Hand-over note after the customer visit

The customer is a toy maker that moulds and paints its own plastics. It wants a rechargeable, remote-controlled toy robot in human shape that also obeys a hand waved in front of its chest. It is for school-age children playing indoors. Volume is 100,000 a year.

What it has to do:
- On hard floors it glides forwards and backwards and turns, at 0.1 m/s or more.
- It also appears to walk and dance, with arms and head moving in time with the legs. The feet need not leave the floor.
- It plays sounds and lights its eyes.
- A child can pose the arms by hand, and forcing them round must break nothing.
- One arm ends in a claw, set by hand, that holds a 10 g toy. The other ends in a dummy cannon.

Limits:
- Height 300 mm, within 5 mm. The carton tray takes 260 mm of width and 120 mm of depth.
- Mass 400 g.
- One hour of play, and a recharge within three hours.
- It must work with the customer's infrared remote and charging lead. The lead gives 5 V and 0.5 A through a 2.5 x 0.7 mm barrel plug.
- Children carry it by a grip on its back, which must bear 70 N upwards.
- The end of either arm must survive a brief 15 N sideways while the body is held.
- The battery must be out of reach without a tool, and no wire may show.

The customer's shop:
- Most of its presses take only plain open-and-shut tools. No more than five different pieces may need side cores.
- Assembly is by hand, and every station has the same driver bit. All screws must suit it.

# The design

**What the brief comes down to**

I plan on a weight of 4.5 N. The hard loads come from hands: 70 N on the grip, and 15 N at an arm's end. The claw lies about 135 mm from the shoulder, so that is 15 x 0.135 = 2.0 N m. Mass and battery life pull against strength throughout.

**Getting it to walk**

1. **A motor in each foot.** True walking means shifting the weight over one foot. With the feet 100 mm apart that is about 50 mm to either side, which needs more driven joints. One body motor with one-way rollers in the feet would shuffle, but could neither reverse nor steer. Two driven feet glide, reverse and turn. Pulsed in turn, they look like walking.

2. **Parallelogram legs.** If the leg were one rigid piece on a hip hinge, a 15° swing would lift one end of the 107 mm foot by 107 x sin 15° = 28 mm. So thigh and rear link are both 46 mm between centres, and the sole stays level. The thigh's notch meets a fixed pin at ±15°. Each foot travels 2 x 46 x sin 15° = 24 mm against the body.

3. **One linkage for arms and head.** Two more motors would add 28 g before gears and wires. Instead, a rocker on an upright axis joins the hip cranks, so one leg goes back as the other comes forward. Its spine turns the neck. A rod from each crank (throw 11 mm) swings the shoulder hub (throw 11.3 mm).

**The drive inside a foot**

4. **Motor upright in the shin.** Laid across between the wheels, the 25 mm can would not fit their 23.6 mm gap, while the shin above is free. Upright, it needs a crown gear to turn the drive.

5. **Four 3:1 stages, 81:1.** 7,800 / 81 = 96 rpm, which on 24 mm tyres is 0.12 m/s. One stage fewer would give 0.36 m/s, too hasty for a walk.
   - Running torque: 0.5 mN m x 81 x 0.6 = 24 mN m, or 2.0 N at the tyre. Stalled: 87 mN m, or 7.3 N.
   - Need: with one arm posed level and the other hanging, the arms ask 45 + 45 x sin 15° = 57 mN m. The feet part by 92 mm per radian, so that is 0.6 N. Rolling adds about 0.2 N.
   - Grip: the driven wheels of one foot carry about 1.5 N. At a friction of 0.6 they push 0.9 N, barely more than the need. With one arm level forwards and the other level backwards, the need is 90 / 92 + 0.2 = 1.2 N, and they slip. A raised arm or the end of a stride also takes load off them. So grippier tyres, lighter arms or more weight on the wheels must be worked out before release, and tested. The tyres slip before the motor stalls.
   - At stall the output tooth sees 87 / 7.5 = 11.6 N over a 2.9 mm face.
   - Acetal pinions run on nylon crown and output gears. Crown and compound gears turn on 2 mm steel pins, the axle in acetal bushes.

**Arms that a child will force**

6. **A friction sleeve in each shoulder.** With a keyed arm, 2.0 N m at the hub would put 2.0 / 0.0113 = 177 N into the rod. A silicone sleeve, squeezed 0.3 mm by a rib, should slip near 0.2 N m, or 18 N in the rod. The arm and its load ask about 0.045 N m. Both friction and weight moment are estimates to test.

7. **A 10 mm acetal hub.** Sideways there is no slip, so the hub bends. Its bore narrows toward the arm and is 6.7 mm at the seam: 2,000 N mm / 78 mm³ = 26 MPa. Its torso bearings stand 21.4 mm apart and take about 93 N each.

8. **A pinched claw.** One screw draws the palm's cheeks onto the finger. A 10 g toy 24 mm from the pivot asks only 2.4 mN m.

**Shells, grip and mass**

9. **Glossy ABS, 1.2 mm walls.** ABS takes paint and thread-forming screws. Another 0.2 mm would add a sixth to the mass of the walls.

10. **The grip** is an ABS channel with two feet sunk in the back. At 70 N and a 19 mm lever, each foot bends under 0.67 N m. That is about 18 MPa, not counting the screw's web.

**Sensing and supply**

11. **Two infrared emitters either side of a receiver,** at 11 mm pitch. One emitter could not tell a wave to the left from one to the right. Black sleeves stop light crossing inside the chest.

12. **One 600 mAh lithium pouch cell,** 12 g and 6 mm thick. Three AA cells would weigh about 75 g. It lies in a screwed cover inside the screwed torso, with foam behind it.

13. **Hidden leads.** Motor leads run through the waist, the hollow hip cranks, the thighs and the knees. A plug in each thigh lets the leg be fitted after the body is closed. Eye and speaker leads pass through the neck.

**Making**

- Shells, trim, gear cases and wheels: injection-moulded ABS, split so that each half draws straight out of its seam.
- Linkage, rollers, bushes and most gears: moulded acetal.
- Visor and sensor windows: polycarbonate. Tyres: TPE. Clutch sleeves: silicone.
- Side cores: pelvis back, grip and shoulder hub only.
- Accent pieces are separate, so they are sprayed before assembly.
- Axles: cut and nickel-plated steel wire. Hip pin: sawn aluminium tube. Cell pad: die-cut foam. Boards: FR4, with their parts soldered on.
- Bought: motors, cell, speaker, charging socket, switch, leg plugs, diode sleeves, steel pins, and 53 screws of 2.3 mm, all with the same cross recess.

**Order of assembly**

1. Build each gearbox, press on its wheels and stretch on the tyres.
2. Close each thigh round its link and lead. Lay roller, gearbox and thigh in the outer shin, and close it.
3. Build the head round visor, eye board, speaker and neck.
4. Close the claw and upper arms, then the forearms round them. Lay each arm in its front shoulder shell.
5. Fit boards and windows in the chest, and grip, socket and cell in the back. Screw a waist half to each.
6. Lay in linkage and head, connect the leads, and close torso and pelvis. Push the hip pin through.
7. Mate each leg's plug, slide the leg on and screw it to its crank.
8. Close the shoulders round the hubs and test.

For service, with the arm swung up out of the way, one screw frees each leg, which slides off sideways and is unplugged. With legs and hip pin off, the rear screws open pelvis and torso.

**Check against the brief**

- Speed 0.1 m/s: met by calculation at 3.7 V, 0.12 m/s gliding; to be tested on a nearly empty cell. Walking is about half that.
- Forwards and backwards: met, by motors that run both ways. Turning: to be tested, since the toe rollers must slide sideways.
- Walking look: legs, arms and head are linked, but in the worst arm pose the tyres slip until their grip is mended. The rhythm is timed without feedback, so it is to be tested.
- Gesture, remote, sound and eyes: to be tested on the first boards.
- Height 300 mm: met, 300.5 mm. Width 260 mm: met, about 232 mm. Depth 120 mm: met, 107 mm.
- Mass 400 g: missed. My estimate is about 460 g. Thinner walls would weaken arms and grip, so the customer must say, before any mould is cut, whether it can accept 460 g and what stronger arms, and perhaps a larger cell or more weight on the wheels, will add.
- One hour: 600 mAh / 0.6 A = 1.0 h, with nothing spare for an ageing cell. Not shown: the current must come down or the cell must grow, and then be tested.
- Recharge in three hours: 600 / 300 mA = 2 h plus the tapering end. To be tested.
- Charging lead: met. The socket fits the plug, and the charger draws 0.3 A.
- Grip, 70 N: to be tested, above all the back round its feet.
- Arm, 15 N sideways: missed. The hub has margin, at 26 MPa against a yield of about 65 MPa for acetal, but I expect the lips of the ABS bores at shoulder and upper arm to reach yield. They must be made thicker and tested before release; this adds some mass and may crowd the clutch sleeve. The model doesn't have the thicker lips, since their room has to be worked out first. The shoulder's inner lip has 0.2 mm to the hub's flange, and its outer lip 1.6 mm to the sleeve. The upper arm's lower bore has under 2 mm of wall beside the notch for the hub. So flange, sleeve, hub end and notch must be laid out together, with ribs that don't sink the glossy shell.
- Posing the arms, forcing them round and the 10 g toy: to be tested with the real friction.
- Battery behind screws: met. No wire showing: to be tested, since each thigh has a gap at the back, above its link.
- Side cores: met, three pieces. One driver bit: met.

Weak spots that remain:
- The skids clear the floor by 1.2 mm, so carpet stops it.
- Standing free, it topples at about 2 N sideways at an arm's end, and at less higher up. I have yet to ask the customer whether that will do.
- The right wrist ring passes the thigh by under 2 mm.
- A hard push on an ear or the charging socket strains the ear pockets and the waist's lugs. What they bear is still to be worked out, and they must be thickened if it is too little.
- Posts behind glossy faces have sharp roots to limit sink. Some sink will still show, and the roots need a drop test.

design.py (build123d, millimetres) builds the pieces and their assembly, and ends with product, the parts list, where each made piece names the folder of its shop programs. Its other words: bodies: what moves as one, the first standing still; joins: how the copies of a body hold; joints: a tree, each at 0 in the pose drawn; stops: copies that meet at the end of a range; loops: pins that close a linkage; couples: gears, screws, belts and cables; followers: pushed along until they touch; rolls: how it runs on the floor; cables: drawn only; order: each copy with the way it comes from, and how far; show: about six seconds of the product at work; along: threaded on before the wire is fixed; yearly: how many are made in a year; spec: the ratings, loads, sizes and flows of such a product; drives: what moves each axis; tools: tool points with their payload. Part 1 of 3:

FILE: design.py
"""Gesture-sensing toy robot: a geared motor in each foot, parallelogram legs, and a rocker that passes the gait on to arms and head."""

import math
from bisect import bisect
from functools import cache
from itertools import accumulate

from build123d import *


# Every shell half is drawn lying on its parting: X across, Y the height above the floor, Z out of the seam.
# Rows of a body: (height, x0, x1, depth of the first half, depth of the second half, fullness).
# A point of an outline is a corner, or lies on a curve if it ends in C.
FRONT, BACK = OUTER, INNER = 0, 1
LEFT, RIGHT = 1, -1
C = "curve"


def both(half):
    """A symmetric outline from its right half, which starts and ends on the middle line."""
    right = [p for p, next_to in zip(half, (half[1], *half[1:-1], half[-2])) if p[0] or p[1] != next_to[1]]
    return (*right, *((-p[0], *p[1:]) for p in reversed(right) if p[0]))


def pair(x, y):
    return (x, y), (-x, y)


def shifted(points, dx, way=1):
    return tuple((dx + way * p[0], *p[1:]) for p in points)


def centred(rows, x=0):
    return tuple((y, x - half, x + half, *rest) for y, half, *rest in rows)


def polar(at, radius, angle):
    return at[0] + radius * math.cos(math.radians(angle)), at[1] + radius * math.sin(math.radians(angle))


def box(x0, x1, y0, y1):
    return (x0, y0), (x1, y0), (x1, y1), (x0, y1)


# ---- Moulding and fastening
WALL, RIB, CORNER_R = 1.2, 0.9, 0.6
DRAFT, SKIN_DRAFT, BOSS_DRAFT, RIB_DRAFT, SHUT_DRAFT = 1.0, 1.5, 0.6, 0.5, 3.0  # the last where the mould's halves shut on each other
PLAY, FIT, SNUG, PILOT_FIT, PRESS = 0.25, 0.15, 0.1, 0.05, 0.06  # on the diameter: running, located, running on a metal pin, piloted, pressed
NEAR_ROOM, FAR_ROOM, SLOT_PLAY = 0.2, 0.4, 0.5  # one pin and one slot locate two halves; their other pins and posts have room for the scatter of the shrinkage
PIN_PRESS = 0.02  # of a steel pin in ABS, which bears 1 % of strain
STRETCH = 0.025  # of a rubber ring on its seat
RELIEF, ETCH, LEAD_IN, TALL = 0.8, 0.25, 0.3, 45
SCREW_D, SCREW_HEAD_D, SCREW_HEAD_H, LONG_SCREW, SHORT_SCREW = 2.3, 4.4, 1.9, 8, 6
COLLAR_D, COLLAR_T = 8, 0.6
PILOT_D, CLEAR_D, POST_D, WELL_D, WELL_BOSS_D, SPIGOT, WELL_FLOOR = 1.8, 2.6, 4.6, 4.8, 6.8, 1.0, 1.4
DOWEL_D, DOWEL_CORE_D, DOWEL_POST_D, DOWEL_GRIP, PIN_CORE_D, CORE_REACH = 4, 2.2, 5, 3, 1.6, 10.5  # a core reaches so many diameters deep
LUG_T, PEG_D, PEG_L = 1.5, 2.5, 3.0

# ---- Axes
SWING, CLAW_RANGE, ARM_POSE = 15, 30, 8
HIP_Z, KNEE_Z, THIGH_X, FOOT_X = 148, 102, 43, 50
LINK_Y, LINK_DROP = 16, 3.5
SHOULDER, SHOULDER_RISE, SHOULDER_GAP = (47.5, 235), 15, 0.4
ELBOW, ELBOW_BEND, ELBOW_SPLAY = (86, 202.5), 14, 3.5


def on_shoulder(along, across=0):
    """A point so far out along the shoulder's axis from the seam, and so far above it."""
    return polar(polar(SHOULDER, along, SHOULDER_RISE), across, SHOULDER_RISE + 90)


# ---- Head
HEAD_Z = 248
HEAD = centred(((HEAD_Z, 14.5, 17, 13, 2.3), (251, 18.5, 21.5, 17.5, 2.3), (258, 22.3, 24.5, 21.5, 2.4), (270, 23.5, 26, 24, 2.5), (282, 23.6, 25.5, 23.5, 2.5),
                (289, 22.2, 23.5, 21.5, 2.4), (295, 17.3, 17.5, 16, 2.2), (298, 11.5, 12, 11, 2.1), (299.2, 6, 6, 6, 2)))
FACE = both(((0, 256, C), (9, 256.7, C), (15.5, 259), (18.3, 263), (19.3, 276), (17, 281.3), (9, 282.3, C), (0, 282.6, C)))
FACE_PLATE, FACE_PLATE_HIGH = both(((0, 249.6), (9, 250.2), (17, 255.5), (20.5, 262), (21.6, 277), (16, 284.5), (14.3, 293.3), (8, 296), (6, 295), (0, 295))), 0.4
VISOR_RIM, VISOR_SET, VISOR_T = 0.9, 0.6, 1.1
HELMET_CREST, CREST_HIGH = both(((0, 290), (2.5, 290), (4, 293), (7.5, 293.6), (11, 298), (11, 303), (4.5, 303), (3.5, 296.5), (0, 296.5))), 1.3
CHIN = both(((0, 248.6), (5, 248.6), (3.7, 254.8), (0, 254.8)))
NAPE_WEDGE = both(((0, 261), (7, 279), (11, 298), (11, 303), (0, 303)))
NAPE_RIDGES = tuple(shifted(((3.3, 284.5), (7.6, 284.5), (11, 298), (11, 303), (6, 303)), 0, way) for way in (1, -1))
SOUND_SLOTS, SLOT_W = (((0, 281), 12), ((0, 275), 8), ((0, 269.3), 4.4), *((p, 6) for p in pair(10.3, 278)), *((p, 9) for p in pair(10.3, 272.3)), *((p, 10) for p in pair(8.5, 266.3))), 2.3
HEAD_SCREWS = (0, 292.5), (0, 252.2)
EAR_Z, EAR_X, EAR_D, EAR_KNOB_D, EAR_STEP, EAR_L, FLANGE_W, FLANGE_T = 272.5, 19, 18.5, 15.5, 7.3, 12, 1.1, 1.2
EAR_NOTCHES, EAR_POCKET, EAR_BACKING = 8, EAR_D / 2 + FLANGE_W + 1, 5
EYES, EYE_BOARD, EYE_BOARD_Z, EYE_SCREWS = pair(9.7, 269), box(-13, 13, 264.5, 289.6), 11, pair(9, 286.3)
SPEAKER_D, SPEAKER_H, SPEAKER_AT, SPEAKER_Z = 27, 5, (0, 273.3), 16
NECK_D, NECK_FLANGE_D, NECK_SLOT, NECK_KEY, NECK_LOW, NECK_TOP = 16, 20, 10, (14, 10), 238, 259.5
NECK_STOP, NECK_TAB_Z, NECK_TAB_W, NECK_TAB_REACH = SWING + 2, 243, 6, (6.5, 13)

# ---- Torso
CHEST = centred(((167, 26, 23.5, 21.5, 2.6), (174, 31, 26.5, 23.6, 2.6), (181, 36.8, 29.3, 25.6, 2.6), (189, 41, 31.6, 27.2, 2.6), (197, 43, 33, 28.2, 2.6), (205, 47, 33.8, 28.8, 2.6),
                 (215, 53.5, 34, 29, 2.6), (230, 56, 32, 28.3, 2.6), (243, 54, 26.5, 24.8, 2.7), (250, 51, 19, 18.5, 2.8), (254, 47, 9, 9, 3)))
NECK_SEAT_Z = 247.6
CHEST_SIDES = both(((0, 150), (60, 150), on_shoulder(0, -38), on_shoulder(0, 24), (32, 258), (23, 252.5), (15, NECK_SEAT_Z), (0, NECK_SEAT_Z)))
BIB_EDGES = (both(((0, 169.3, C), (10, 170.5, C), (18.5, 175.5), (23.5, 184.5), (41, 198), (50, 198), (50, 160), (0, 160))),
             both(((0, 182.5, C), (12, 183, C), (22, 185.5), (33, 192, C), (41, 198), (50, 198), (50, 160), (0, 160))))
COLLAR, COLLAR_DEEP = both(((0, 225.5, C), (6, 226, C), (10, 228.5), (21.5, 249), (23, 256), (0, 256))), 2.0
GORGET = both(((0, 235.5, C), (9, 238, C), (16, 246), (16, 250), (0, 250)))
STRIPES = tuple(shifted(((8, 218.3), (18.7, 213), (29, 229.3), (39.6, 231.5), (37.3, 248), (30.5, 248.5), (16.3, 221), (8, 222)), 0, way) for way in (1, -1))
BREASTPLATE, PLATE_HIGH = both(((0, 179.5, C), (6.5, 181.5, C), (13.5, 189, C), (18.3, 200, C), (19.7, 211.5), (11, 216.4, C), (0, 218, C))), 0.9
BACK_PANEL = both(((0, 196.5), (20.5, 196.5), (29.5, 207), (29.5, 227.5), (19.5, 227.5), (15.5, 220.5), (0, 220.5)))
SENSOR_Z, SENSOR_PITCH, SENSOR_D, WINDOW_TOP, WINDOW_T = 206, 11, 7, 34, 1.15
SENSORS = tuple((k * SENSOR_PITCH, SENSOR_Z) for k in (-1, 0, 1))
SHADE_D, SHADE_BORE, SHADE_L, SHADE_Z = 4.4, 3.9, 7.5, 0.45  # round each 3 mm diode, standing on its solder
REMOTE_WINDOW, REMOTE_AT = both(((0, 212.6), (4.8, 212.6), (5.5, 220.3), (0, 220.3))), (0, 216.5)
BUTTON_AT, BUTTON_R, BUTTON_TOP = (0, 186), 5.5, 33.5
TORSO_SCREWS, TORSO_DOWELS = pair(39, 245), pair(43, 214)
JACK_AT, JACK_SIZE, JACK_NOSE_D, JACK_NOSE_L, JACK_Z, JACK_SEAT_D = (-38.5, 228), (6, 5, 9), 4.6, 2.5, 19, 8.5
JACK_SCREW = JACK_AT[0], JACK_AT[1] - 5.1
BOARD_T, SENSOR_BOARD_Z, MAIN_BOARD_Z, BOARD_HOLE_D = 1.0, 23.5, 17, 2.7
SENSOR_BOARD, SENSOR_SCREWS = both(((0, 180), (8, 180), (16, 189), (16, 221.5), (0, 221.5))), (*pair(12, 194.5), *pair(12, 217.5))
MAIN_BOARD, MAIN_SCREWS = box(-23, 23, 203, 237), (*pair(19.4, 206.6), *pair(19.4, 233.4))
PLUGS = {"left motor": (-11.5, 207), "right motor": (11.5, 207), "sensors": (0, 206.8), "charger": (-19.3, 220), "cell": (19.3, 220), "speaker": (4.5, 233.3), "eyes": (-4.5, 233.3)}
SENSOR_PLUG, EYE_PLUG, WIRE_D = (0, 196), (0, 277), 0.8
SWITCH_W, SWITCH_H, PLUNGER_D, PLUNGER_H, SWITCH_TRAVEL = 5.2, 1.0, 2, 0.5, 0.25  # TL3342 tactile switch
BUTTON_Z, BUTTON_TRAVEL = SENSOR_BOARD_Z + SWITCH_H + PLUNGER_H + PLAY, PLAY + SWITCH_TRAVEL  # the button floats, so that no tolerance holds the switch down
CELL_SIZE, CELL_AT, CELL_Z = (42, 25, 6), (0, 215.5), 24  # size 602540 with its protection board
CELL_PAD, CELL_PAD_R, CELL_COVER_T, CELL_COVER_SIDE, CELL_EAR_W, CELL_SCREWS = (30, 20, 3), 3, 1.0, 4.5, 10, pair(24.9, CELL_AT[1])
HANDLE_PLAN = both(((0, 36), (19.5, 36), (22.5, 32), (22.5, 21), (32.5, 21), (32.5, 28), (26.5, 44), (0, 44)))
HANDLE_Z, HANDLE_T, HANDLE_RISE, HANDLE_SEAT, HANDLE_SCREWS = 237.5, 7.5, 20, 21, pair(27.5, 241.3)
WAIST_Z, WAIST_TOP = 166, 201
WAIST = centred(((167, 23, 18.5, 18.5, 2.6), (170, 23.8, 19.3, 19.2, 2.6), (174, 27.5, 22, 20.8, 2.6), (181, 33.8, 26, 23.2, 2.6), (189, 38.5, 28.7, 25, 2.6), (196, 40.2, 30, 25.9, 2.6), (WAIST_TOP, 40.5, 30.6, 26.3, 2.6)))
WAIST_BEAD = centred(((WAIST_Z + 0.1, 24.3, 19.6, 19.6, 2.6), (167.4, 25.2, 20.5, 20.5, 2.6), (168.8, 24.3, 19.6, 19.6, 2.6)))
WAIST_RIBS = tuple(shifted(points, 0, way) for way in (1, -1) for points in (((29.5, 187.7), (38.5, 194.3), (37.5, 190.6), (31, 186.3)), ((24.8, 183.5), (27.8, 186.3), (35.8, 188), (33, 182.6), (24, 179.8)), ((21, 177.3), (22.3, 179.3), (30.5, 180.5), (27, 176.3), (21, 174.8))))
STUD_AT, STUD_ANGLE, STUD_D, STUD_L = (31.5, 184), -35, 8.4, 8.5
WAIST_WAY, WAIST_WAY_DEEP = 14.5, 16.5
WAIST_CUTOUTS = both(((0, 173.5), (9, 174.5), (15.5, 179), (20, 188), (23.5, 191), (23.5, 205), (0, 205))), both(((0, 186.5), (20, 189), (23.5, 191), (23.5, 205), (0, 205)))
WAIST_SCREWS, WAIST_SEATS, WAIST_PROP, WAIST_DOWELS, LUG_W = pair(28.5, 196.5), (17, 13), 8, pair(21, 160.3), 7  # the seats lie so far before and behind the seam

# ---- Pelvis and gait
PELVIS = centred(((123.5, 38, 13, 14, 3), (131, 40, 19, 21.5, 3), (142, 40, 22.5, 25, 3.2), (153, 40, 23, 25, 3.2), (159, 36, 22.2, 23, 3), (162.3, 29, 20.8, 20.8, 2.7)))
BELT = centred(((159, 26.3, 20, 20, 2.6), (WAIST_Z, 26.3, 20, 20, 2.6)))
PELVIS_X = 30
PELVIS_SIDES = both(((0, 124.4), (4, 124.8), (10, 129.3), (PELVIS_X, 132.3), (PELVIS_X, 159.5), (27, 164), (0, 164)))
BRIEF, BRIEF_HIGH = both(((0, 124.9), (3.8, 125.3), (9.8, 129.8), (13.5, 139, C), (20, 149.5, C), (28, 156.5), (26, 160.5), (0, 160.5))), 0.9
BRIEF_BADGES = (both(((0, 126), (3, 127.5), (3, 144), (5, 148.3), (11, 154), (7.5, 160), (0, 160))), both(((0, 149), (9, 150), (24, 159.7), (0, 159.7))))
BUCKLE_EYE = both(((0, 151.3), (6.3, 154.7), (4, 158), (0, 158)))
BRIEF_SEAMS, SEAM_DEEP = tuple(shifted(((9.1, 128.2), (13.4, 139, C), (19.9, 149.6, C), (27.7, 156.4), (28.3, 155.7), (20.6, 149, C), (14.2, 138.6, C), (10, 128.2)), 0, way) for way in (1, -1)), 0.6
PELVIS_SCREW, PELVIS_JOINT, HIP_WEB_Z = (0, 157), 4, HIP_Z + 7  # the screw's joint lies so far before the seam
CRANK_D, CRANK_END_D, CRANK_FLATS, CRANK_X, CRANK_T, CRANK_END, CRANK_PRONG, CRANK_WAY = 12, 11.5, 10, 15, 3.2, 38, 3.6, 5.4
BALL_D, ROCKER_DROP, ROCKER_D, ROCKER_BAR_W, ROCKER_BAR_T, ROCKER_HUB, ROCKER_EYE = 4, 13, 4, 8, 3, 4, 5.2
ROCKER_Z, ROCKER_ARM = HIP_Z - ROCKER_DROP, ROCKER_DROP / math.cos(math.radians(SWING))
ROD_THROW, ROD_PEG_D, ROD_X, ROD_HUB_L, ROD_T, ROD_W = 11, 4.6, 9, 7, 3.2, 3.4
HUB_D, HUB_FLANGE_D, HUB_RIB, HUB_END, HUB_CRANK, SLEEVE_D, SLEEVE_L, SLEEVE_SQUEEZE = 10, 13, -22, 13, -34.5, 14, 6, 0.3
HUB_THROW, HUB_LEAD, HUB_BALL_D, HUB_PIN_D, HUB_STUB, HUB_WEB, HUB_BORES, HUB_RIB_REACH, HUB_BRACE = 11.3, -30, 6, 4, 4.3, 4.6, (8.2, 6.2), 8, 17  # the braces' slope in degrees
HUB_SEAT_LIFT, HUB_SEAT_REACH = PLAY / 2, 3  # the seats lie off the hub's axis, with their play on the side that the arm's weight leaves free
HUB_PIN = polar((0, 0), HUB_THROW, HUB_LEAD)
HUB_BALL = (ROD_X - on_shoulder(0, HUB_PIN[1])[0]) / math.cos(math.radians(SHOULDER_RISE))
ROD_TOP = HUB_PIN[0], on_shoulder(HUB_BALL, HUB_PIN[1])[1]
ROD_L = math.dist((-ROD_THROW, HIP_Z), ROD_TOP)
HIP_PIN_D, HIP_PIN_WALL, LINK_W, LINK_EYE_R, LINK_BAR, KNEE_PIN_D, KNEE_PIN_L, LINK_PIN_L = 6, 0.5, 9, 4.8, 6, 2, 32, 16
LEG_PLUG_SIZE, LEG_PLUG_AT = (5.2, 4.2, 9.6), (-12.5, 131)
LEG_LOOP = (47.5, -12.5, 119), (52, -12, 124), (52, -11.5, 136), (52, -7.5, 140.5), (52, -3.5, 136), (50, -5, 126), (47, -7.5, 115)  # the spare lead in a thigh

# ---- Arms. The shoulder's rows run along its axis, from its top to its underside.
PAULDRON = ((SHOULDER_GAP, -22, 23, 18.5, 18.5, 2.5), (4, -25.4, 24, 21, 21, 2.4), (15, -27.5, 25, 23.5, 23.5, 2.3), (26, -26.2, 25, 23, 23, 2.3), (37, -20.8, 21, 19.5, 19.5, 2.2), (45, -13, 15, 13.5, 13.5, 2.1), (49, -6.5, 8, 7.5, 7.5, 2))
ARMHOLE = ((95, 252.5), (87, 246, C), (77, 235.3, C), (70, 224, C), (65.5, 212), (65.5, 200), (110, 200), (110, 252.5))
CUFF, CUFF_HIGH = ((91.5, 259), (83, 250.5, C), (72.3, 238.5, C), (65, 226, C), (60.5, 208), (75, 208), (100, 250)), 0.7
PAULDRON_SCREWS, ARM_PEGS, ARM_PEG_Z, ARM_POST_D, CREST_DOWELS = ((81, 255.5), (59.3, 216.8)), ((67.5, 229.5), (74, 244)), 17, 5.8, ((56, 258.5), (69, 259.5))
CLUTCH_RIB_SPAN, BEARING_RIB_SPAN = (-8.5, 8.5), (-10.5, 13)  # across the shoulder's axis; the hub's outer bearing reaches down to the upper arm's lip
CREST_CENTRE, CREST_R, CREST_H, CREST_W, CREST_ANGLES = (65.5, 230.3), 37, 4.2, 9, (53, 126)
BALL_AT, BALL_R, ARM_SCREW = (74.5, 233), 17.3, (79, 226)
FRONT_BALL_WALL, ARM_BOSS_D, ARM_BOSS_FOOT, ARM_BOSS_LEAD = 1.4, 8.8, 7, 30  # the lead-in's slope in degrees
ARM_BORES = tuple(polar(at, FIT / 2, math.degrees(math.atan2(to[1] - at[1], to[0] - at[0])) + 90) for at, to in (ARM_PEGS, ARM_PEGS[::-1]))  # off the pegs, with their play on the side that the arm's weight leaves free
HUB_NOTCH = tuple(on_shoulder(*corner) for corner in box(0, HUB_END + 0.7, -11, 12))  # the ball's room for the hub and its outer bearing
UPPER_ARM = ((199.5, 78.3, 94.3, 8, 8, 2), (205, 77, 94.3, 8.6, 8.6, 2), (211, 74, 92.3, 9.5, 9.5, 2.1), (218, 70, 90, 10.5, 10.5, 2.1), (228, 66, 89, 12, 12, 2.1))

# The forearms and what they carry are drawn about their own axis.
ELBOW_Z, ELBOW_HOLE_D = 204, 20
ELBOW_DOWELS, ELBOW_LUG_W, ELBOW_RIB_Z, ELBOW_BRACE, ELBOW_WALL = ((0, 193.5), (0, 175)), 14.8, 196.8, 25, 2.2  # the braces' slope in degrees
ELBOW_LUG = both(((0, 170), (3.7, 170), (6, 180), (ELBOW_LUG_W / 2, 195.5), (ELBOW_LUG_W / 2, 200.5), (0, 200.5)))
ELBOW_FLANGES, ELBOW_FLANGE_Z = tuple(shifted(box(3.4, 5.7, 181, 201.4), 0, way) for way in (1, -1)), 8
ELBOW_COLLAR = centred(((196, 13.8, 13.8, 13.8, 2), (201, 13.1, 13.1, 13.1, 2), (ELBOW_Z, 11.9, 11.9, 11.9, 2)))
WRIST_Z = {LEFT: 134, RIGHT: 140.5}
FOREARM = {hand: centred(((z, 22.2, 22.2, 22.2, 2.1), (z + 6, 23, 23, 23, 2.1), (168, 24, 24, 24, 2.1), (180, 23.4, 23.4, 23.4, 2.1), (190, 21.2, 21.2, 21.2, 2.1), (196.5, 17.6, 17.6, 17.6, 2), (199.5, 14.8, 14.8, 14.8, 2))) for hand, z in WRIST_Z.items()}
KNOB_Z, KNOB_D, KNOB_END, CAP_X, DIMPLE_D, DIMPLE_DEEP = 170, 13, 27.8, 19.8, 6, 2.8
FOREARM_SCREWS, WRIST_DOWELS, WRIST_HOLE_D = pair(15.5, 148.5), ((0, 146),), 39
WRIST_BRACE = 20  # the slope of the wrist dowel's gusset in degrees
CLAW_ARM_PANEL = ((-8, 196), (-7.5, 186), (7, 175), (10, 170), (10, 142), (-19, 142), (-19.5, 180), (-14, 196))
CANNON_ARM_PANELS = (tuple(shifted(((11, 195.5), (12, 188), (15, 184), (15, 175), (20, 168), (19, 142.5), (13.5, 142.5), (12, 146), (17.5, 161.8), (11, 167), (11, 172), (13, 174.5), (9.5, 186.5), (1.5, 196)), 0, way) for way in (1, -1)),
                     tuple(shifted(((14, 195.5), (13, 191), (14, 175), (8, 168), (11, 145.5), (17, 140.5), (20.5, 145.5), (21, 178), (18, 190.5)), 0, way) for way in (1, -1)))
SHIELD = both(((0, 139.8), (1, 139.8), (9, 146.5, C), (15.5, 161.5), (9.3, 166), (9.3, 173.5), (11.5, 175), (8.6, 184.5), (6.6, 180), (5, 162, C), (2.2, 151), (0, 149.3)))
SHIELD_T, SHIELD_PEGS = 1.5, pair(9, 158)
RING_D, RING_H, RING_BORE, RING_FLOOR = 52, 10, 44.4, 1.0
RING_RIB_TURN = 7  # degrees off the forearm's seam, where its gates lie
PALM_TOP = WRIST_Z[RIGHT] - RING_H - 0.2
CLAW_AT, CLAW_EYE_R, CLAW_BOSS_D, CLAW_NECK, CLAW_AIM, PALM_Z, THUMB_Z, FINGER_Z = (15.3, 117), 4.1, 9.6, 6.4, -103, 9.8, 7, 8
PALM = ((19.2, PALM_TOP), (21.3, 119), (21, 114), (17.5, 111), (7, 111.5), (3.5, 118.4), (0.8, 121), (-4.8, 124.4), (-7.5, PALM_TOP))
THUMB = ((-1, PALM_TOP - 0.3), (-5, 124.6), (-10, 116), (-7.3, 108.8), (-15, 104.2), (-20.7, 113.4), (-16, 124.8), (-14.5, PALM_TOP - 0.3))
HAND_BACK = ((18.3, 129.3), (19.8, 121), (12, 113), (8.5, 129.3))
FINGER = ((16.7, 109.6), (15, 102.4), (10, 97.8), (5.5, 97), (1.2, 92.8), (-9.5, 92.5), (-11.5, 96), (-9.8, 99.6), (-0.5, 98.7), (6.5, 103.5), (9.5, 110.3))
KNUCKLES, KNUCKLE_D, WRIST_LUG = ((12, 104.2), (-11, 126.5)), 4.4, box(-5, 5, PALM_TOP - 1, 150)
CANNON_D, CANNON_L, MUZZLE_D, MUZZLE_L, CANNON_RIBS, CANNON_RIB = 34.6, 11, 29.6, 20.5, 12, 0.7
BARRELS, BARREL_D, BARREL_R, BARREL_L, CANNON_FLANGE_D, CANNON_KEY = 5, 5.4, 9.5, 27.5, 39.6, 2

# ---- Legs. X runs from front to back.
THIGH = ((106.6, -15, 16, 16.5, 15.5, 2.8), (109, -17.5, 19.5, 19, 17.8, 2.8), (118, -20, 22, 20.6, 20, 2.7), (130, -21.5, 22.8, 19, 20.7, 2.6), (145, -21, 22, 15.5, 20, 2.6),
         (153, -18, 18.5, 13, 18, 2.6), (157.8, -12, 12, 9.5, 14.5, 2.5), (159.6, -6, 6, 5.5, 10, 2.3))
THIGH_FLAT, THIGH_LEDGE = 11.8, ((0, 130), (30, 122), (30, 170), (-30, 170), (-30, 122))
TONGUE, TONGUE_Z = ((-12.5, 111), (-13, 102), (-9, 94.5), (-2, 92.3), (3, 92.3), (9.3, 99), (9.3, 111)), 10
LINK_WINDOWS = box(10, 30, 134.5, 155), box(9.8, 30, 100, 116)
PIN_SWEEP = [polar((0, HIP_Z), math.hypot(LINK_Y, LINK_DROP), way * SWING - math.degrees(math.atan2(LINK_DROP, LINK_Y))) for way in (-1, 1)]
PIN_NOTCH = box(11, 30, PIN_SWEEP[0][1] - HIP_PIN_D / 2 - 0.02, PIN_SWEEP[1][1] + HIP_PIN_D / 2 + 0.02)  # its ends meet the hip pin, and stop the stride
THIGH_SCREWS, PLATE_PEGS = ((1, 119.5),), ((6, 140), (-3, 127))
THIGH_PLATE, THIGH_PLATE_T = both(((0, 113), (6.5, 113), (10, 122, C), (13.5, 135, C), (16.8, 146), (11, 154.5), (0, 155.5))), 1.2
SEAM_JOG, SEAM_BEND = 5, (63, 79)
SHIN = ((26, -24, 36, 33, 27, 2.7), (38, -26, 38, 35, 28.3, 2.7), (50, -26, 37.5, 35, 28, 2.7), (60, -25, 35, 31.7, 27.3, 2.7), (70, -23, 31.5, 25.5, 26.3, 2.7), (80, -21, 27.5, 18.7, 25.5, 2.7),
        (91, -19.3, 24.5, 13.4, 24.7, 2.8), (98, -19.8, 24.5, 13, 24.5, 2.9), (KNEE_Z, -18.5, 23.7, 12, 23.5, 3))
SOLE_Z = 3
FOOT = ((SOLE_Z, -58, 42.5, 36.5, 30.5, 3.2), (6, -61, 44.5, 38.7, 32.7, 3.2), (14, -62, 45, 39.5, 33.5, 3.2), (24, -59.5, 44, 38.8, 32.7, 3.1), (33, -53.5, 41.5, 37, 30.4, 2.9),
        (40, -45.5, 35, 33, 26.5, 2.6), (49, -35, 24, 23, 19, 2.2), (58, -23, 10, 9, 8, 2))
FOOT_BAND = ((-60, 35), (-50, 33.5), (-38, 27, C), (-25, 21), (25, 19.5), (38, 18.5), (41, 21), (52, 21), (52, 28), (25, 28.5), (-22, 29.5), (-35, 34.5), (-40, 39.7), (-60, 40.5))
INSTEP_RIB, INSTEP_RIB_Z, INSTEP_BLEND = box(-44, -20, 42, 56.5), 7, 8
ARCH, ARCH_Z = box(-35, 11, SOLE_Z + 0.9, SOLE_Z + 3), 26  # the sole is thinner where it carries nothing
TOE_PANEL = (3, 22), (21, 29), (22, 20), (12, 17.5), (9.5, 22)
SKIDS, SKID_W, SKID_Z = ((-57.3, -53.8, -52, -51.3), (35.6, 38, 40, 42.2)), 9, 1.2  # root, both ends of the flat, root; the heel's keeps it from toppling back
CALF_COLLAR, CALF_COLLAR_HIGH = ((11.5, 101.2), (12.5, 98.5), (19, 95.3, C), (27, 93.6), (27, 101.2)), 0.6
KNEE_CAP_D, KNEE_CAP_ENDS, CAP_NOTCHES = 20, (16.3, 31.5), 12
ANKLE_AT, ANKLE_D, ANKLE_H, ANKLE_SEATS, ANKLE_LEDGE = (8, 47.5), 25, 8.7, (31.8, 26.3), 1.5
GATE_FLAT = 0.5  # under each ankle cap, so that its gate's vestige clears the recess
FOOT_SCREWS = ((-52.5, 18.5), 6), ((25, 69), 0), ((33.5, 31), 8)  # each with how far its joint lies beyond the seam
SHIN_DOWEL, SHIN_DOWEL_GRIP, SHIN_TIE = (-14, 86), 6, 10

# ---- Foot drive: 130-size motor, pinion, crown gear and three spur stages, 81 : 1
MODULE, PINION_TEETH, WHEEL_TEETH, SHIFT, ADDENDUM, PRESSURE_ANGLE, BACKLASH = 0.5, 10, 30, 0.3, 0.95, 20, 0.05
STAGE = WHEEL_TEETH / PINION_TEETH
CENTRES, STAGE_ANGLES = MODULE * (PINION_TEETH + WHEEL_TEETH) / 2, (160, 120, 125)
TYRE_D, WHEEL_D, WHEEL_W, WHEEL_Z = 24, 20, 7, 11.8
AXLE_AT = 24, TYRE_D / 2
THIRD_AT = polar(AXLE_AT, CENTRES, STAGE_ANGLES[0])
SECOND_AT = polar(THIRD_AT, CENTRES, STAGE_ANGLES[1])
CROWN_AT = polar(SECOND_AT, CENTRES, STAGE_ANGLES[2])
SHAFT_D, GEAR_PIN_L, GEAR_W, OUTPUT_W, PINION_W, GEAR_HUB_D, GEAR_HUB_L, END_PLAY = 2, 18, 2.2, 2.9, 3.5, 3.8, 4.3, 0.2
BUSH_D, BUSH_L, BUSH_FLANGE = 4, 3, (5.6, 0.9)
GEAR_PIN_SEAT, CROWN_HUB_END, CROWN_THRUST = 10, 6, 0.05  # the pins bottom in the base; the crown's back runs on the lid's boss
THRUST_D, GATE_POCKET_D, GATE_POCKET_DEEP = 4.6, 3.5, 0.5  # the base's thrust bosses for the compound gears, and the pocket in each in which a gate's vestige runs free
CROWN_Z, CROWN_TOP, SECOND_Z, THIRD_Z, OUTPUT_Z, CROWN_FACE = -5, 1.5, -1.5, 1.3, 4.1, (6.9, 7.75)
MOTOR_W, MOTOR_FLATS, MOTOR_L, MOTOR_NOSE, MOTOR_TAIL, MOTOR_SHAFT_L, MOTOR_PINION_L = 20.1, 15.1, 25, (6.15, 1.7), (10, 2.3), 9.4, 4.5  # FA-130
MOTOR_Z, ARMATURE_D = CROWN_AT[1] + 14.5, 12.5
CASE_Z, CASE_WALL, CASE_BOSS_Z = MOTOR_FLATS / 2 + 0.1, 1.1, WHEEL_Z - END_PLAY - BUSH_FLANGE[1]
CASE_SIDES = tuple(CROWN_AT[0] + way * (MOTOR_W / 2 + 0.2) for way in (1, -1))
CASE = ((20.5, 3.5), (27.5, 3.5), (32.6, 8.5), (32.6, 15.5), (CASE_SIDES[0], 37), (CASE_SIDES[0], MOTOR_Z + MOTOR_L + 0.2), (CASE_SIDES[1], MOTOR_Z + MOTOR_L + 0.2), (CASE_SIDES[1], 28.5), (9, 8))
CASE_SCREWS, CASE_EARS, CASE_DOWELS, CASE_DOWEL_D = ((-5, 20.5), (25, 29.8)), (37, 229), ((-11.5, 52), (1, 9.8)), 3
ROLLER_D, ROLLER_W, ROLLER_HUB_L, ROLLER_Y, ROLLER_PIN_L = 14, 12, 10.4, -44, 26  # the hub lies inside the rim, whose side takes the gate
MOTOR_RPM, MOTOR_RATED, MOTOR_STALL, GEAR_EFFICIENCY = 7800, 0.0005, 0.0018, 0.6  # behind bridge, shunt and fuse: N m at 0.3 A, and stalled at 0.75 A


# ---------------------------------------------------------------- Features that many pieces share

def outline(points, z=0, grow=0):
    """The closed wire through these points at height z, moved outward by grow."""
    flat = [Vector(p[0], p[1], z) for p in points]
    turn = math.copysign(1, sum(a.X * b.Y - b.X * a.Y for a, b in zip(flat, flat[1:] + flat[:1])))
    moved = []
    for before, here, after in zip(flat[-1:] + flat, flat, flat[1:] + flat[:1]):
        a, b = (Vector(d.Y, -d.X).normalized() * turn for d in (here - before, after - here))
        moved.append(here + (a + b) * (grow / max(1 + a.dot(b), 0.3)))
    corners = [k for k, p in enumerate(points) if C not in p]
    with BuildLine() as line:
        for first, last in zip(corners, corners[1:] + [corners[0] + len(points)]):
            run = [moved[k % len(points)] for k in range(first, last + 1)]
            Line(*run) if len(run) == 2 else Spline(*run)
    return Wire(line.edges())


def prism(points, z0=0, z1=TALL, grow=0, draft=DRAFT, level=None):
    """An outline drawn from z0 to z1. It has its size at level, and narrows upward by draft."""
    lean = lambda z: grow - (z - (z0 if level is None else level)) * math.tan(math.radians(draft))
    return Solid.make_loft([outline(points, z, lean(z)) for z in (z0, z1)], ruled=True)


def turned(profile, at=(0, 0)):
    """A profile of (radius, z), revolved about the upright through at."""
    with BuildPart() as piece:
        with BuildSketch(Plane.XZ):
            add(Face(outline(profile)))
        revolve(axis=Axis.Z)
    return piece.part.solid().moved(Pos(*at))


def peg(at, d, z0, z1=TALL, draft=0):
    """A round pin or hole, d across at z0, that narrows upward by draft."""
    return turned(((0, z0), (d / 2, z0), (d / 2 - (z1 - z0) * math.tan(math.radians(draft)), z1), (0, z1)), at)


def lying(shape, at, angle):
    """A round shape laid into the parting, with its axis from at in the direction of angle."""
    return shape.moved(Pos(*at) * Rot(0, 0, angle) * Rot(0, 90, 0))


def rib(a, b, tip=0, thick=RIB):
    """A rib from a to b that hangs from the wall down to tip."""
    across = math.degrees(math.atan2(b[1] - a[1], b[0] - a[0])) + 90
    return prism([polar(p, way * thick / 2, across) for p, way in ((a, 1), (b, 1), (b, -1), (a, -1))], tip, draft=-RIB_DRAFT)


def gusset(at, toward, tip, slope, start=RIB):
    """A rib from at toward a point. It is start long at tip, and grows toward the wall by slope degrees."""
    return rib(at, toward) & peg(at, 2 * start, tip, draft=-slope)


def glide(rows, column):
    """One column of the rows as a smooth function of the height, which never overshoots them."""
    ys, vs = [r[0] for r in rows], [r[column] for r in rows]
    rates = [(v - u) / (b - a) for a, b, u, v in zip(ys, ys[1:], vs, vs[1:])]
    slopes = [rates[0], *(2 * p * q / (p + q) if p * q > 0 else 0 for p, q in zip(rates, rates[1:])), rates[-1]]

    def value(y):
        k = min(max(bisect(ys, y) - 1, 0), len(ys) - 2)
        h = ys[k + 1] - ys[k]
        t = min(max((y - ys[k]) / h, 0), 1)
        return (1 + 2 * t) * (1 - t) ** 2 * vs[k] + t * (1 - t) ** 2 * h * slopes[k] + t * t * (3 - 2 * t) * vs[k + 1] + t * t * (t - 1) * h * slopes[k + 1]
    return value


def section(y, x0, x1, base, top, n, tilt):
    """Half a superellipse over the line x0 to x1, with draft on its flanks, in a plane that leans by tilt."""
    half, high = (x1 - x0) / 2, top - base
    lean = math.tan(math.radians(SKIN_DRAFT)) * high
    spot = lambda across, rise: Vector(x0 + half + (half - lean * rise) * across, y - tilt * (base + high * rise), base + high * rise)
    turns = [k * math.pi / 120 for k in range(1, 120)]
    fine = [spot(1, 0), *(spot(math.copysign(abs(math.cos(t)) ** (2 / n), math.cos(t)), math.sin(t) ** (2 / n)) for t in turns), spot(-1, 0)]
    run = [0, *accumulate((b - a).length for a, b in zip(fine, fine[1:]))]
    spots = [(bisect(run, s := run[-1] * k / 12) - 1, s) for k in range(1, 12)]
    points = [fine[0], *(fine[i] + (fine[i + 1] - fine[i]) * ((s - run[i]) / (run[i + 1] - run[i])) for i, s in spots), fine[-1]]
    ways = [Vector(-lean, -way * tilt * high, way * high).normalized() * (run[-1] / 12) for way in (1, -1)]
    return Wire([Edge.make_spline(points, ways, parameters=list(range(13)), scale=False), Edge.make_line(points[-1], points[0])])


def under(jog=0, drop=0):
    """All that lies under a parting; the shin's steps aside by jog above the ankle."""
    low, high = SEAM_BEND
    line = ((-50, 0), (low, 0), (high, jog), (350, jog)) if jog else ((-50, 0), (350, 0))
    return Solid.extrude(Plane.YZ.offset(-150) * Face(outline([*((y, z - drop) for y, z in line), (350, -60), (-50, -60)])), (300, 0, 0))


@cache
def body(rows, side, grow=0, jog=0):
    """One half of a sculpted body, lofted through its rows. With grow its skin lies so much further out; a room (grow < 0) reaches past the parting."""
    left, right, deep, full = (glide(rows, k) for k in (1, 2, 3 + side, 5))
    y0, y1 = rows[0][0] - grow, rows[-1][0] + grow
    ring = [(grow * math.sin(a), grow * math.cos(a)) for a in (math.radians(k) for k in range(-80, 81, 5))]
    offset = lambda f, y: (max if grow > 0 else min)(f(y + along) + out for along, out in ring)
    fine = [(y, -offset(lambda v: -left(v), y), offset(right, y), offset(deep, y)) for y in (y0 + (y1 - y0) * k / 200 for k in range(201))]
    run = [0, *accumulate(math.hypot(b[0] - a[0], max(abs(v - u) for u, v in zip(a[1:], b[1:]))) for a, b in zip(fine, fine[1:]))]
    count, wires = min(3 * len(rows) - 4, 18), []
    for k in range(count + 1):
        i = min(bisect(run, s := run[-1] * k / count) - 1, 199)
        y, x0, x1, top = (u + (v - u) * (s - run[i]) / (run[i + 1] - run[i]) for u, v in zip(fine[i], fine[i + 1]))
        seam = glide(((SEAM_BEND[0] - 9, 0), (SEAM_BEND[0] - 3, 0), (SEAM_BEND[1] + 3, jog), (SEAM_BEND[1] + 9, jog)), 1)(y)
        wires.append(section(y, x0, x1, seam - 1.2, top, full(y), math.tan(math.radians(DRAFT)) * (2 * k / count - 1)))
    return Solid.make_loft(wires).cut(under(jog, 0.4 * (grow < 0))).solid()


def emboss(skin, *outlines, level=20):
    """Raises these outlines to a larger skin."""
    add([skin & prism(points, level=level) for points in outlines])


def deboss(skin, *outlines, level=20):
    """Sinks these outlines to a smaller skin."""
    add([prism(points, -0.2, draft=-DRAFT, level=level) - skin for points in outlines], mode=Mode.SUBTRACT)


def sunk(rows, side, deep, points, level=20):
    """What a room loses where the wall follows a sunk panel."""
    return prism(points, -1, grow=WALL, draft=-DRAFT, level=level) - body(rows, side, -WALL - deep)


def raised(rows, side, high, points, level=20):
    """What a room gains where the wall follows a raised panel."""
    return prism(points, 1, grow=-WALL, level=level) & body(rows, side, high - WALL)


def corners(room, where, least=45):
    """The edges at which a room's faces turn by more than least degrees, from the parting up: the inside corners of the shell round it."""
    beside = {}
    for face in room.faces():
        for edge in face.edges():
            beside.setdefault(edge, []).append(face)
    normals = {edge: [face.normal_at(edge @ 0.5) for face in faces] for edge, faces in beside.items() if len(faces) == 2 and (edge @ 0.5).Z > -0.05}
    return [edge for edge, (a, b) in normals.items() if a.get_angle(b) > least and where(edge) and not room.is_inside(edge @ 0.5 + (a - b) * 0.05)]


def rounded(room, where=lambda edge: True):
    """A room, or each of its cells, with the corners rounded by half a wall."""
    return Part([cell.fillet(CORNER_R, edges) if (edges := corners(cell, where)) else cell for cell in room.solids()])


def hollow(room, *features, jog=0):
    """Cores the piece out, and leaves these bosses and ribs standing in the room."""
    add(room.cut(*features) if features else room, mode=Mode.SUBTRACT)
    stubs = [f & under(jog) for f in features if f.bounding_box(optimal=False).min.Z < max(jog, 0) - 0.01]
    if any(stubs):
        add([stub for stub in stubs if stub])


def ceiling(room, at):
    """How high the room is above a point of the parting."""
    return max(point.Z for point, _ in room.find_intersection_points(Axis((*at, 0), (0, 0, 1))))


def cored_post(room, at, tip, d, core, flanks=(), seat=0, end=TALL):
    """A drafted post from the wall down to tip, cored from there to the wall, with a lead-in inside and out. A pin's seat is parallel for so deep, and a thinner core goes on behind it."""
    slope, start, wide = math.tan(math.radians(BOSS_DRAFT)), tip + seat, PIN_CORE_D if seat else core
    end = min(ceiling(room, at) + wide, start + CORE_REACH * wide, end)
    root = flanks[-1] if flanks else (d / 2, tip + LEAD_IN)
    step = ((wide / 2, start), (core / 2, start)) if seat else ()
    return turned(((0, end), (wide / 2 - (end - start) * slope, end), *step, (core / 2, tip + LEAD_IN), (core / 2 + 0.15, tip), (d / 2 - 0.15, tip), (d / 2, tip + LEAD_IN), *flanks, (root[0] + (TALL - root[1]) * slope, TALL), (0, TALL)), at)


def screw_post(room, at, tip=-SPIGOT):
    """The boss that a thread-forming screw cuts into."""
    return cored_post(room, at, tip, POST_D, PILOT_D)


def well_boss(at, tip=0, fit=FIT):
    """The boss under a screw's head; the other half's post enters its end."""
    seat = (POST_D + fit) / 2
    return turned(((0, tip + SPIGOT), (seat, tip + SPIGOT), (seat, tip + LEAD_IN), (seat + LEAD_IN, tip), (WELL_BOSS_D / 2, tip), (WELL_BOSS_D / 2 + (TALL - tip) * math.tan(math.radians(BOSS_DRAFT)), TALL), (0, TALL)), at)


def well(at, tip=0):
    """The sunk hole for that screw."""
    floor = tip + SPIGOT + WELL_FLOOR
    return turned(((0, tip), (CLEAR_D / 2, tip), (CLEAR_D / 2, floor), (WELL_D / 2, floor), (WELL_D / 2 + (TALL - floor) * math.tan(math.radians(BOSS_DRAFT)), TALL), (0, TALL)), at)

def slotted_seat(at, fellow, d, z0, z1):
    """A pin's seat with a lead-in, drawn out along the line to the round seat of its fellow: it only keeps two halves from turning."""
    angle = math.degrees(math.atan2(fellow[1] - at[1], fellow[0] - at[0]))
    with BuildPart() as seat:
        for z, wide in ((z0, d + LEAD_IN), (z0 + LEAD_IN, d), (z1, d)):
            with BuildSketch(Plane.XY.offset(z)), Locations(at):
                SlotCenterToCenter(SLOT_PLAY, wide, rotation=angle)
        loft(ruled=True)
    return seat.part


def dowel_peg(room, at, shoulder, length, post=DOWEL_POST_D):
    return cored_post(room, at, shoulder - length, DOWEL_D - FIT, DOWEL_CORE_D, ((DOWEL_D / 2, shoulder), (post / 2, shoulder)))


def dowel_socket(room, at, tip):
    return cored_post(room, at, tip, DOWEL_D + 2 * RIB + FIT / 2, DOWEL_D + FIT / 2)


def dowel(room, at, side, gap=0):
    """A locating pair: a peg on the first half, its socket on the second. Lugs of other pieces lie in the gap between them."""
    return dowel_socket(room, at, gap) if side else dowel_peg(room, at, gap, 2 * gap + DOWEL_GRIP)


def screw_bosses(room, places, side):
    return [well_boss(at) if side else screw_post(room, at) for at in places]


def lug(points, holes, d=DOWEL_D + FIT):
    """A flat lug on the parting."""
    return prism(points, 0, LUG_T).cut(*(peg(at, d, -1, 3) for at in holes))


def cut(*tools):
    add(list(tools), mode=Mode.SUBTRACT)


def mirrored(shape):
    with BuildPart() as piece:
        add(shape)
        mirror(about=Plane.YZ, mode=Mode.REPLACE)
    return piece.part


def flanged_cap(d, length, steps=(), dimple=0.4, notches=0):
    """A hollow cap whose flange lies behind a shell's wall; steps are the (radius, z) of its shoulder, from the flange up. Its face has a dimple so deep, and a ring of notches."""
    r = steps[-1][0] if steps else d / 2 - 0.3
    with BuildPart() as cap:
        add(turned(((0, length - dimple), (r - 3.2, length - dimple), (r - 3, length), (r - 1.6, length), (r - 0.6, length - 0.5, C), (r, length - 1.6), *reversed(steps), (d / 2, FLANGE_T), (d / 2 + FLANGE_W, FLANGE_T), (d / 2 + FLANGE_W, 0), (0, 0))))
        inner = [(x - WALL, z - WALL) for x, z in reversed(steps)]
        cut(turned(((0, length - dimple - WALL), (r - WALL - 0.7, length - dimple - WALL), (r - WALL - 0.05, length - dimple - 2.2), *inner, (d / 2 - WALL + 0.1, -0.1), (0, -0.1))))
        if notches:
            with PolarLocations(0, notches):
                cut(prism(box(r - 2.4, r + 0.5, -0.6, 0.6), length - 0.7, length + 1, draft=-DRAFT))
    return cap.part


# ---------------------------------------------------------------- Head

def head_inside(side):
    """The room in one half of the head, with the neck's oblong hole, and the bosses that both halves have."""
    wide, deep = NECK_KEY
    room = body(HEAD, side, -WALL) + prism(box(-wide / 2, wide / 2, HEAD_Z - 1, HEAD_Z + 3), -0.4, deep / 2 + 0.1, 0.15)
    return room, screw_bosses(room, HEAD_SCREWS, side)


def ear_pockets():
    """Behind each ear's flange a plate that reaches past the seam, tied to the side of the head at both its ends."""
    x, low, high = EAR_X - RIB / 2 - 0.25, EAR_Z - EAR_POCKET, EAR_Z + EAR_POCKET
    return [feature for way in (1, -1) for feature in (rib((way * x, low - RIB), (way * x, high + RIB), -EAR_BACKING), *(rib((way * x, z), (way * (EAR_X + EAR_STEP), z), thick=WALL) for z in (low, high)))]


def ear_holes():
    return [lying(peg((0, 0), EAR_D + PLAY, EAR_X + 0.5, 30), (0, EAR_Z), angle) for angle in (0, 180)]


def make_head_front():
    room, bosses = head_inside(FRONT)
    with BuildPart() as head:
        add(body(HEAD, FRONT))
        emboss(body(HEAD, FRONT, FACE_PLATE_HIGH), FACE_PLATE)
        emboss(body(HEAD, FRONT, CREST_HIGH), HELMET_CREST, level=10)
        emboss(body(HEAD, FRONT, RELIEF), CHIN)
        hollow(room, *bosses, *(screw_post(room, at, EYE_BOARD_Z) for at in EYE_SCREWS), rib((0, HEAD_Z + 0.6), (0, HEAD_SCREWS[1][1] - 1.4), NECK_KEY[1] / 2 + 0.3, 3.4))
        cut(prism(FACE, 4, draft=-DRAFT, level=20), *ear_holes())
    return head.part


def make_head_back():
    room, bosses = head_inside(BACK)
    r = SPEAKER_D / 2
    seat = turned(((r - 1, SPEAKER_Z), (r + FIT, SPEAKER_Z), (r + FIT + 0.1, SPEAKER_Z - 2), (r + RIB + 0.2, SPEAKER_Z - 2), (r + RIB + 0.6, TALL), (r - 1.4, TALL)), SPEAKER_AT)
    with BuildPart() as head:
        add(body(HEAD, BACK))
        emboss(body(HEAD, BACK, RELIEF), NAPE_WEDGE, level=15)
        add([body(HEAD, BACK, CREST_HIGH) & prism(points, grow=-0.15, level=15) for points in NAPE_RIDGES])
        hollow(room, *bosses, seat, *ear_pockets())
        cut(*(well(at) for at in HEAD_SCREWS), *ear_holes())
        with BuildSketch(Plane.XY.offset(SPEAKER_Z + 2)):
            for at, length in SOUND_SLOTS:
                with Locations(at):
                    SlotOverall(length, SLOT_W)
        extrude(amount=10, taper=-DRAFT, mode=Mode.SUBTRACT)
    return head.part


def make_visor():
    with BuildPart() as visor:
        add(body(HEAD, FRONT, -WALL - 0.05) & prism(FACE, EAR_D / 2 + FLANGE_W + 0.4, grow=VISOR_RIM, level=20))
        add(body(HEAD, FRONT, -VISOR_SET) & prism(FACE, 12, grow=-0.3, level=20))
        cut(body(HEAD, FRONT, -WALL - VISOR_T), body(HEAD, FRONT, -VISOR_SET - VISOR_T - 0.1) & prism(FACE, 4, grow=-2 * VISOR_T, level=20))
    return visor.part


def make_ear_cap():
    return flanged_cap(EAR_D, EAR_L, ((EAR_D / 2 - 0.15, EAR_STEP), (EAR_KNOB_D / 2 + 0.1, EAR_STEP + 0.3), (EAR_KNOB_D / 2, EAR_STEP + 1.8)), notches=EAR_NOTCHES)


def make_neck():
    """An open channel: the wires lie in it, and its lower end forks over the rocker's blade. The tab behind meets the back's ribs if the head is wrenched."""
    wide, deep = NECK_KEY
    r, flange, seat = NECK_D / 2, NECK_FLANGE_D / 2, NECK_SEAT_Z - WALL - 0.3
    with BuildPart() as neck:
        add(turned(((0, NECK_LOW - 0.7), (r - 0.5, NECK_LOW), (r, NECK_LOW + 0.5), (r, seat - 1.6), (flange, seat - 1.4), (flange, seat), (r, seat + 0.2), (r, HEAD_Z - 0.3), (NECK_SLOT / 2, HEAD_Z - 0.05), (0, HEAD_Z + 0.4))).moved(Rot(-90, 0, 0)))
        for way in (1, -1):
            add(prism(box(-wide / 2, wide / 2, NECK_SEAT_Z + 0.05, NECK_TOP), 0, way * deep / 2, draft=way * DRAFT))
        add(prism(box(-NECK_TAB_W / 2, NECK_TAB_W / 2, NECK_TAB_Z - NECK_TAB_W / 2, NECK_TAB_Z + NECK_TAB_W / 2), -NECK_TAB_REACH[0], -NECK_TAB_REACH[1], draft=-NECK_STOP))
        cut(prism(box(-NECK_SLOT / 2, NECK_SLOT / 2, NECK_LOW - 2, NECK_TOP + 2), -3.6, 15, draft=-BOSS_DRAFT), peg(HEAD_SCREWS[1], WELL_BOSS_D + 0.25, -12, 12), peg((0, NECK_TAB_Z), PEG_D, -9, 0, -DRAFT))
    return neck.part


def make_speaker():
    with BuildPart() as speaker:
        add(turned(((0, -SPEAKER_H), (6.5, -SPEAKER_H), (6.5, -3), (SPEAKER_D / 2, -1.8), (SPEAKER_D / 2, 0), (SPEAKER_D / 2 - 1.5, 0), (5, -1.2), (0, -0.6))))
    return speaker.part


def bare_board(points, holes, thick=BOARD_T):
    with BuildPart() as board:
        with BuildSketch():
            Polygon(*points, align=None)
            with Locations(*holes):
                Circle(BOARD_HOLE_D / 2, mode=Mode.SUBTRACT)
        extrude(amount=thick, dir=(0, 0, 1))
    return board.part


def make_eye_board():
    return bare_board(EYE_BOARD, EYE_SCREWS)


# ---------------------------------------------------------------- Torso

def torso_skin(side, grow=0):
    return body(CHEST, side, grow) & prism(CHEST_SIDES, -0.3 * (grow < 0), grow=grow, level=0)


def torso_room(side):
    return rounded(torso_skin(side, -WALL), lambda edge: edge.center().Y > WAIST_TOP)


def torso_bosses(room, side):
    """What chest and back both carry: screw bosses, dowels, the hubs' braced inner bearings, and for the waist two short posts and two ribs that stand on its lid."""
    bearings = [rib(*shifted((on_shoulder(HUB_RIB, -HUB_RIB_REACH), on_shoulder(HUB_RIB, HUB_RIB_REACH)), 0, way)) for way in (1, -1)]
    bearings += [gusset(*shifted(line, 0, way), tip, HUB_BRACE) for way in (1, -1) for line, tip in (
        ((on_shoulder(HUB_RIB), on_shoulder(0)), HUB_FLANGE_D / 2 + 1.5), ((on_shoulder(HUB_RIB, 0.3 - HUB_RIB_REACH), on_shoulder(HUB_RIB, -3 * HUB_RIB_REACH)), HUB_D / 2))]
    seat = WAIST_SEATS[side]
    lid = WAIST_TOP - seat * math.tan(math.radians(DRAFT)) + PILOT_FIT
    waist = [feature for x, y in WAIST_SCREWS for feature in (screw_post(room, (x, y), seat), rib((x, lid), (x, lid + WAIST_PROP), seat, WALL))]
    if side == FRONT:  # one dowel stands in a round socket, the other in a slot
        joints = [*screw_bosses(room, TORSO_SCREWS, side), dowel_socket(room, TORSO_DOWELS[0], 0), cored_post(room, TORSO_DOWELS[1], 0, DOWEL_D + 2 * RIB + SLOT_PLAY, DOWEL_D - NEAR_ROOM)]
    else:
        joints = [*(well_boss(at, fit=FAR_ROOM) for at in TORSO_SCREWS), *(dowel_peg(room, at, 0, DOWEL_GRIP) for at in TORSO_DOWELS)]
    return [*joints, *waist, *bearings]


def hub_seats(far, way=1):
    """A hub's two half bearings in a shell, one at the seam and one so far along the axis. The first is lifted and the second lowered, so that the arm hangs clear of the thigh."""
    places = shifted((on_shoulder(0, HUB_SEAT_LIFT), on_shoulder(far, -HUB_SEAT_LIFT)), 0, way)
    return [lying(peg((0, 0), HUB_D + PLAY, -HUB_SEAT_REACH, HUB_SEAT_REACH), at, 90 - way * (90 - SHOULDER_RISE)) for at in places]


def torso_openings(side):
    """Half bearings for the hubs and the neck, and the edge that lies over the waist."""
    hubs = [seat for way in (1, -1) for seat in hub_seats(HUB_RIB, way)]
    return *hubs, lying(peg((0, 0), NECK_D + PLAY, -4, 2), (0, NECK_SEAT_Z), 90), prism(BIB_EDGES[side], -1, draft=-DRAFT, level=15)


def hexagon():
    return tuple(polar(BUTTON_AT, BUTTON_R, 60 * k) for k in range(6))


def make_chest():
    panels = [raised(CHEST, FRONT, PLATE_HIGH, BREASTPLATE, 32), *(raised(CHEST, FRONT, RELIEF, stripe[2:7], 28) for stripe in STRIPES)]
    room = torso_room(FRONT) + panels - sunk(CHEST, FRONT, COLLAR_DEEP, COLLAR, 25)
    seat, button_seat = SENSOR_BOARD_Z + WINDOW_T + 0.1, BUTTON_Z + WINDOW_T
    sleeves = [*(peg(at, SENSOR_D + 2 * WALL, seat, draft=-BOSS_DRAFT) for at in SENSORS), prism(REMOTE_WINDOW, seat, grow=WALL + 0.1, draft=-BOSS_DRAFT), rib(SENSORS[1], REMOTE_AT, seat, 5), prism(hexagon(), button_seat, grow=WALL + 0.1, draft=-BOSS_DRAFT)]
    posts = [*(screw_post(room, at, SENSOR_BOARD_Z) for at in SENSOR_SCREWS), *(screw_post(room, at, MAIN_BOARD_Z) for at in MAIN_SCREWS)]
    with BuildPart() as chest:
        add(torso_skin(FRONT))
        cut(prism(COLLAR, 3, draft=-DRAFT, level=25) - body(CHEST, FRONT, -COLLAR_DEEP) - (body(CHEST, FRONT, -COLLAR_DEEP + PLATE_HIGH) & prism(GORGET, 1, level=25)))
        emboss(body(CHEST, FRONT, PLATE_HIGH), BREASTPLATE, level=32)
        emboss(body(CHEST, FRONT, RELIEF), *STRIPES, level=28)
        hollow(room, *torso_bosses(room, FRONT), *sleeves, *posts)
        cut(*torso_openings(FRONT), slotted_seat(*TORSO_DOWELS[::-1], DOWEL_D + PILOT_FIT, 0, DOWEL_GRIP + LEAD_IN))
        cut(*(peg(at, SENSOR_D + FIT, seat - 1, draft=-BOSS_DRAFT) for at in SENSORS), prism(REMOTE_WINDOW, seat - 1, grow=FIT / 2, draft=-BOSS_DRAFT), prism(hexagon(), button_seat - 1, grow=PLAY / 2, draft=-BOSS_DRAFT))
    return chest.part


def make_back():
    room = torso_room(BACK) - sunk(CHEST, BACK, RELIEF, BACK_PANEL, 27)
    cell_face, cell_end, mouth = CELL_Z - CELL_SIZE[2], CELL_SIZE[0] / 2 + WALL, JACK_Z + JACK_NOSE_L
    pocket = [feature for x, y in CELL_SCREWS for feature in (screw_post(room, (x, y), cell_face), rib(*((math.copysign(cell_end, x), y + way * CELL_EAR_W / 2) for way in (1, -1)), cell_face + 0.5, WALL))]
    flank = polar(polar((0, 0), NECK_TAB_W / 2, NECK_STOP), NECK_TAB_REACH[0], NECK_STOP - 90)[0]
    stops = [rib((way * flank, NECK_TAB_Z), (way * (flank + 6), NECK_TAB_Z), NECK_D / 2 + 1.5, WALL) for way in (1, -1)]
    feet = [box(at - 5, at + 5, HANDLE_Z - 0.1, HANDLE_Z + HANDLE_T + 0.8) for at, _ in HANDLE_SCREWS]
    jack = box(JACK_AT[0] - JACK_SIZE[0] / 2, JACK_AT[0] + JACK_SIZE[0] / 2, JACK_AT[1] - JACK_SIZE[1] / 2, JACK_AT[1] + JACK_SIZE[1] / 2)
    socket = [prism(jack, JACK_Z - 6, grow=WALL, draft=-BOSS_DRAFT), peg(JACK_AT, JACK_SEAT_D + 2 * WALL, mouth - WALL, draft=-DRAFT), cored_post(room, JACK_SCREW, JACK_Z - JACK_SIZE[2], POST_D, PILOT_D, end=JACK_Z - 1)]
    with BuildPart() as back:
        add(torso_skin(BACK))
        deboss(body(CHEST, BACK, -RELIEF), BACK_PANEL, level=27)
        hollow(room, *torso_bosses(room, BACK), *pocket, *stops, *(prism(foot, HANDLE_SEAT - 2, grow=WALL, draft=-DRAFT) for foot in feet), *socket)
        cut(*torso_openings(BACK))
        cut(*(well(at) for at in TORSO_SCREWS), *(prism(foot, HANDLE_SEAT, grow=0.15, draft=-DRAFT) for foot in feet), *(peg(at, CLEAR_D, HANDLE_SEAT - 3, HANDLE_SEAT + 1) for at in HANDLE_SCREWS))
        cut(prism(jack, JACK_Z - 7, JACK_Z, grow=0.05, draft=BOSS_DRAFT, level=JACK_Z), peg(JACK_AT, JACK_NOSE_D + FIT, JACK_Z - 1, draft=-DRAFT), peg(JACK_AT, JACK_SEAT_D, mouth, draft=-DRAFT))
    return back.part
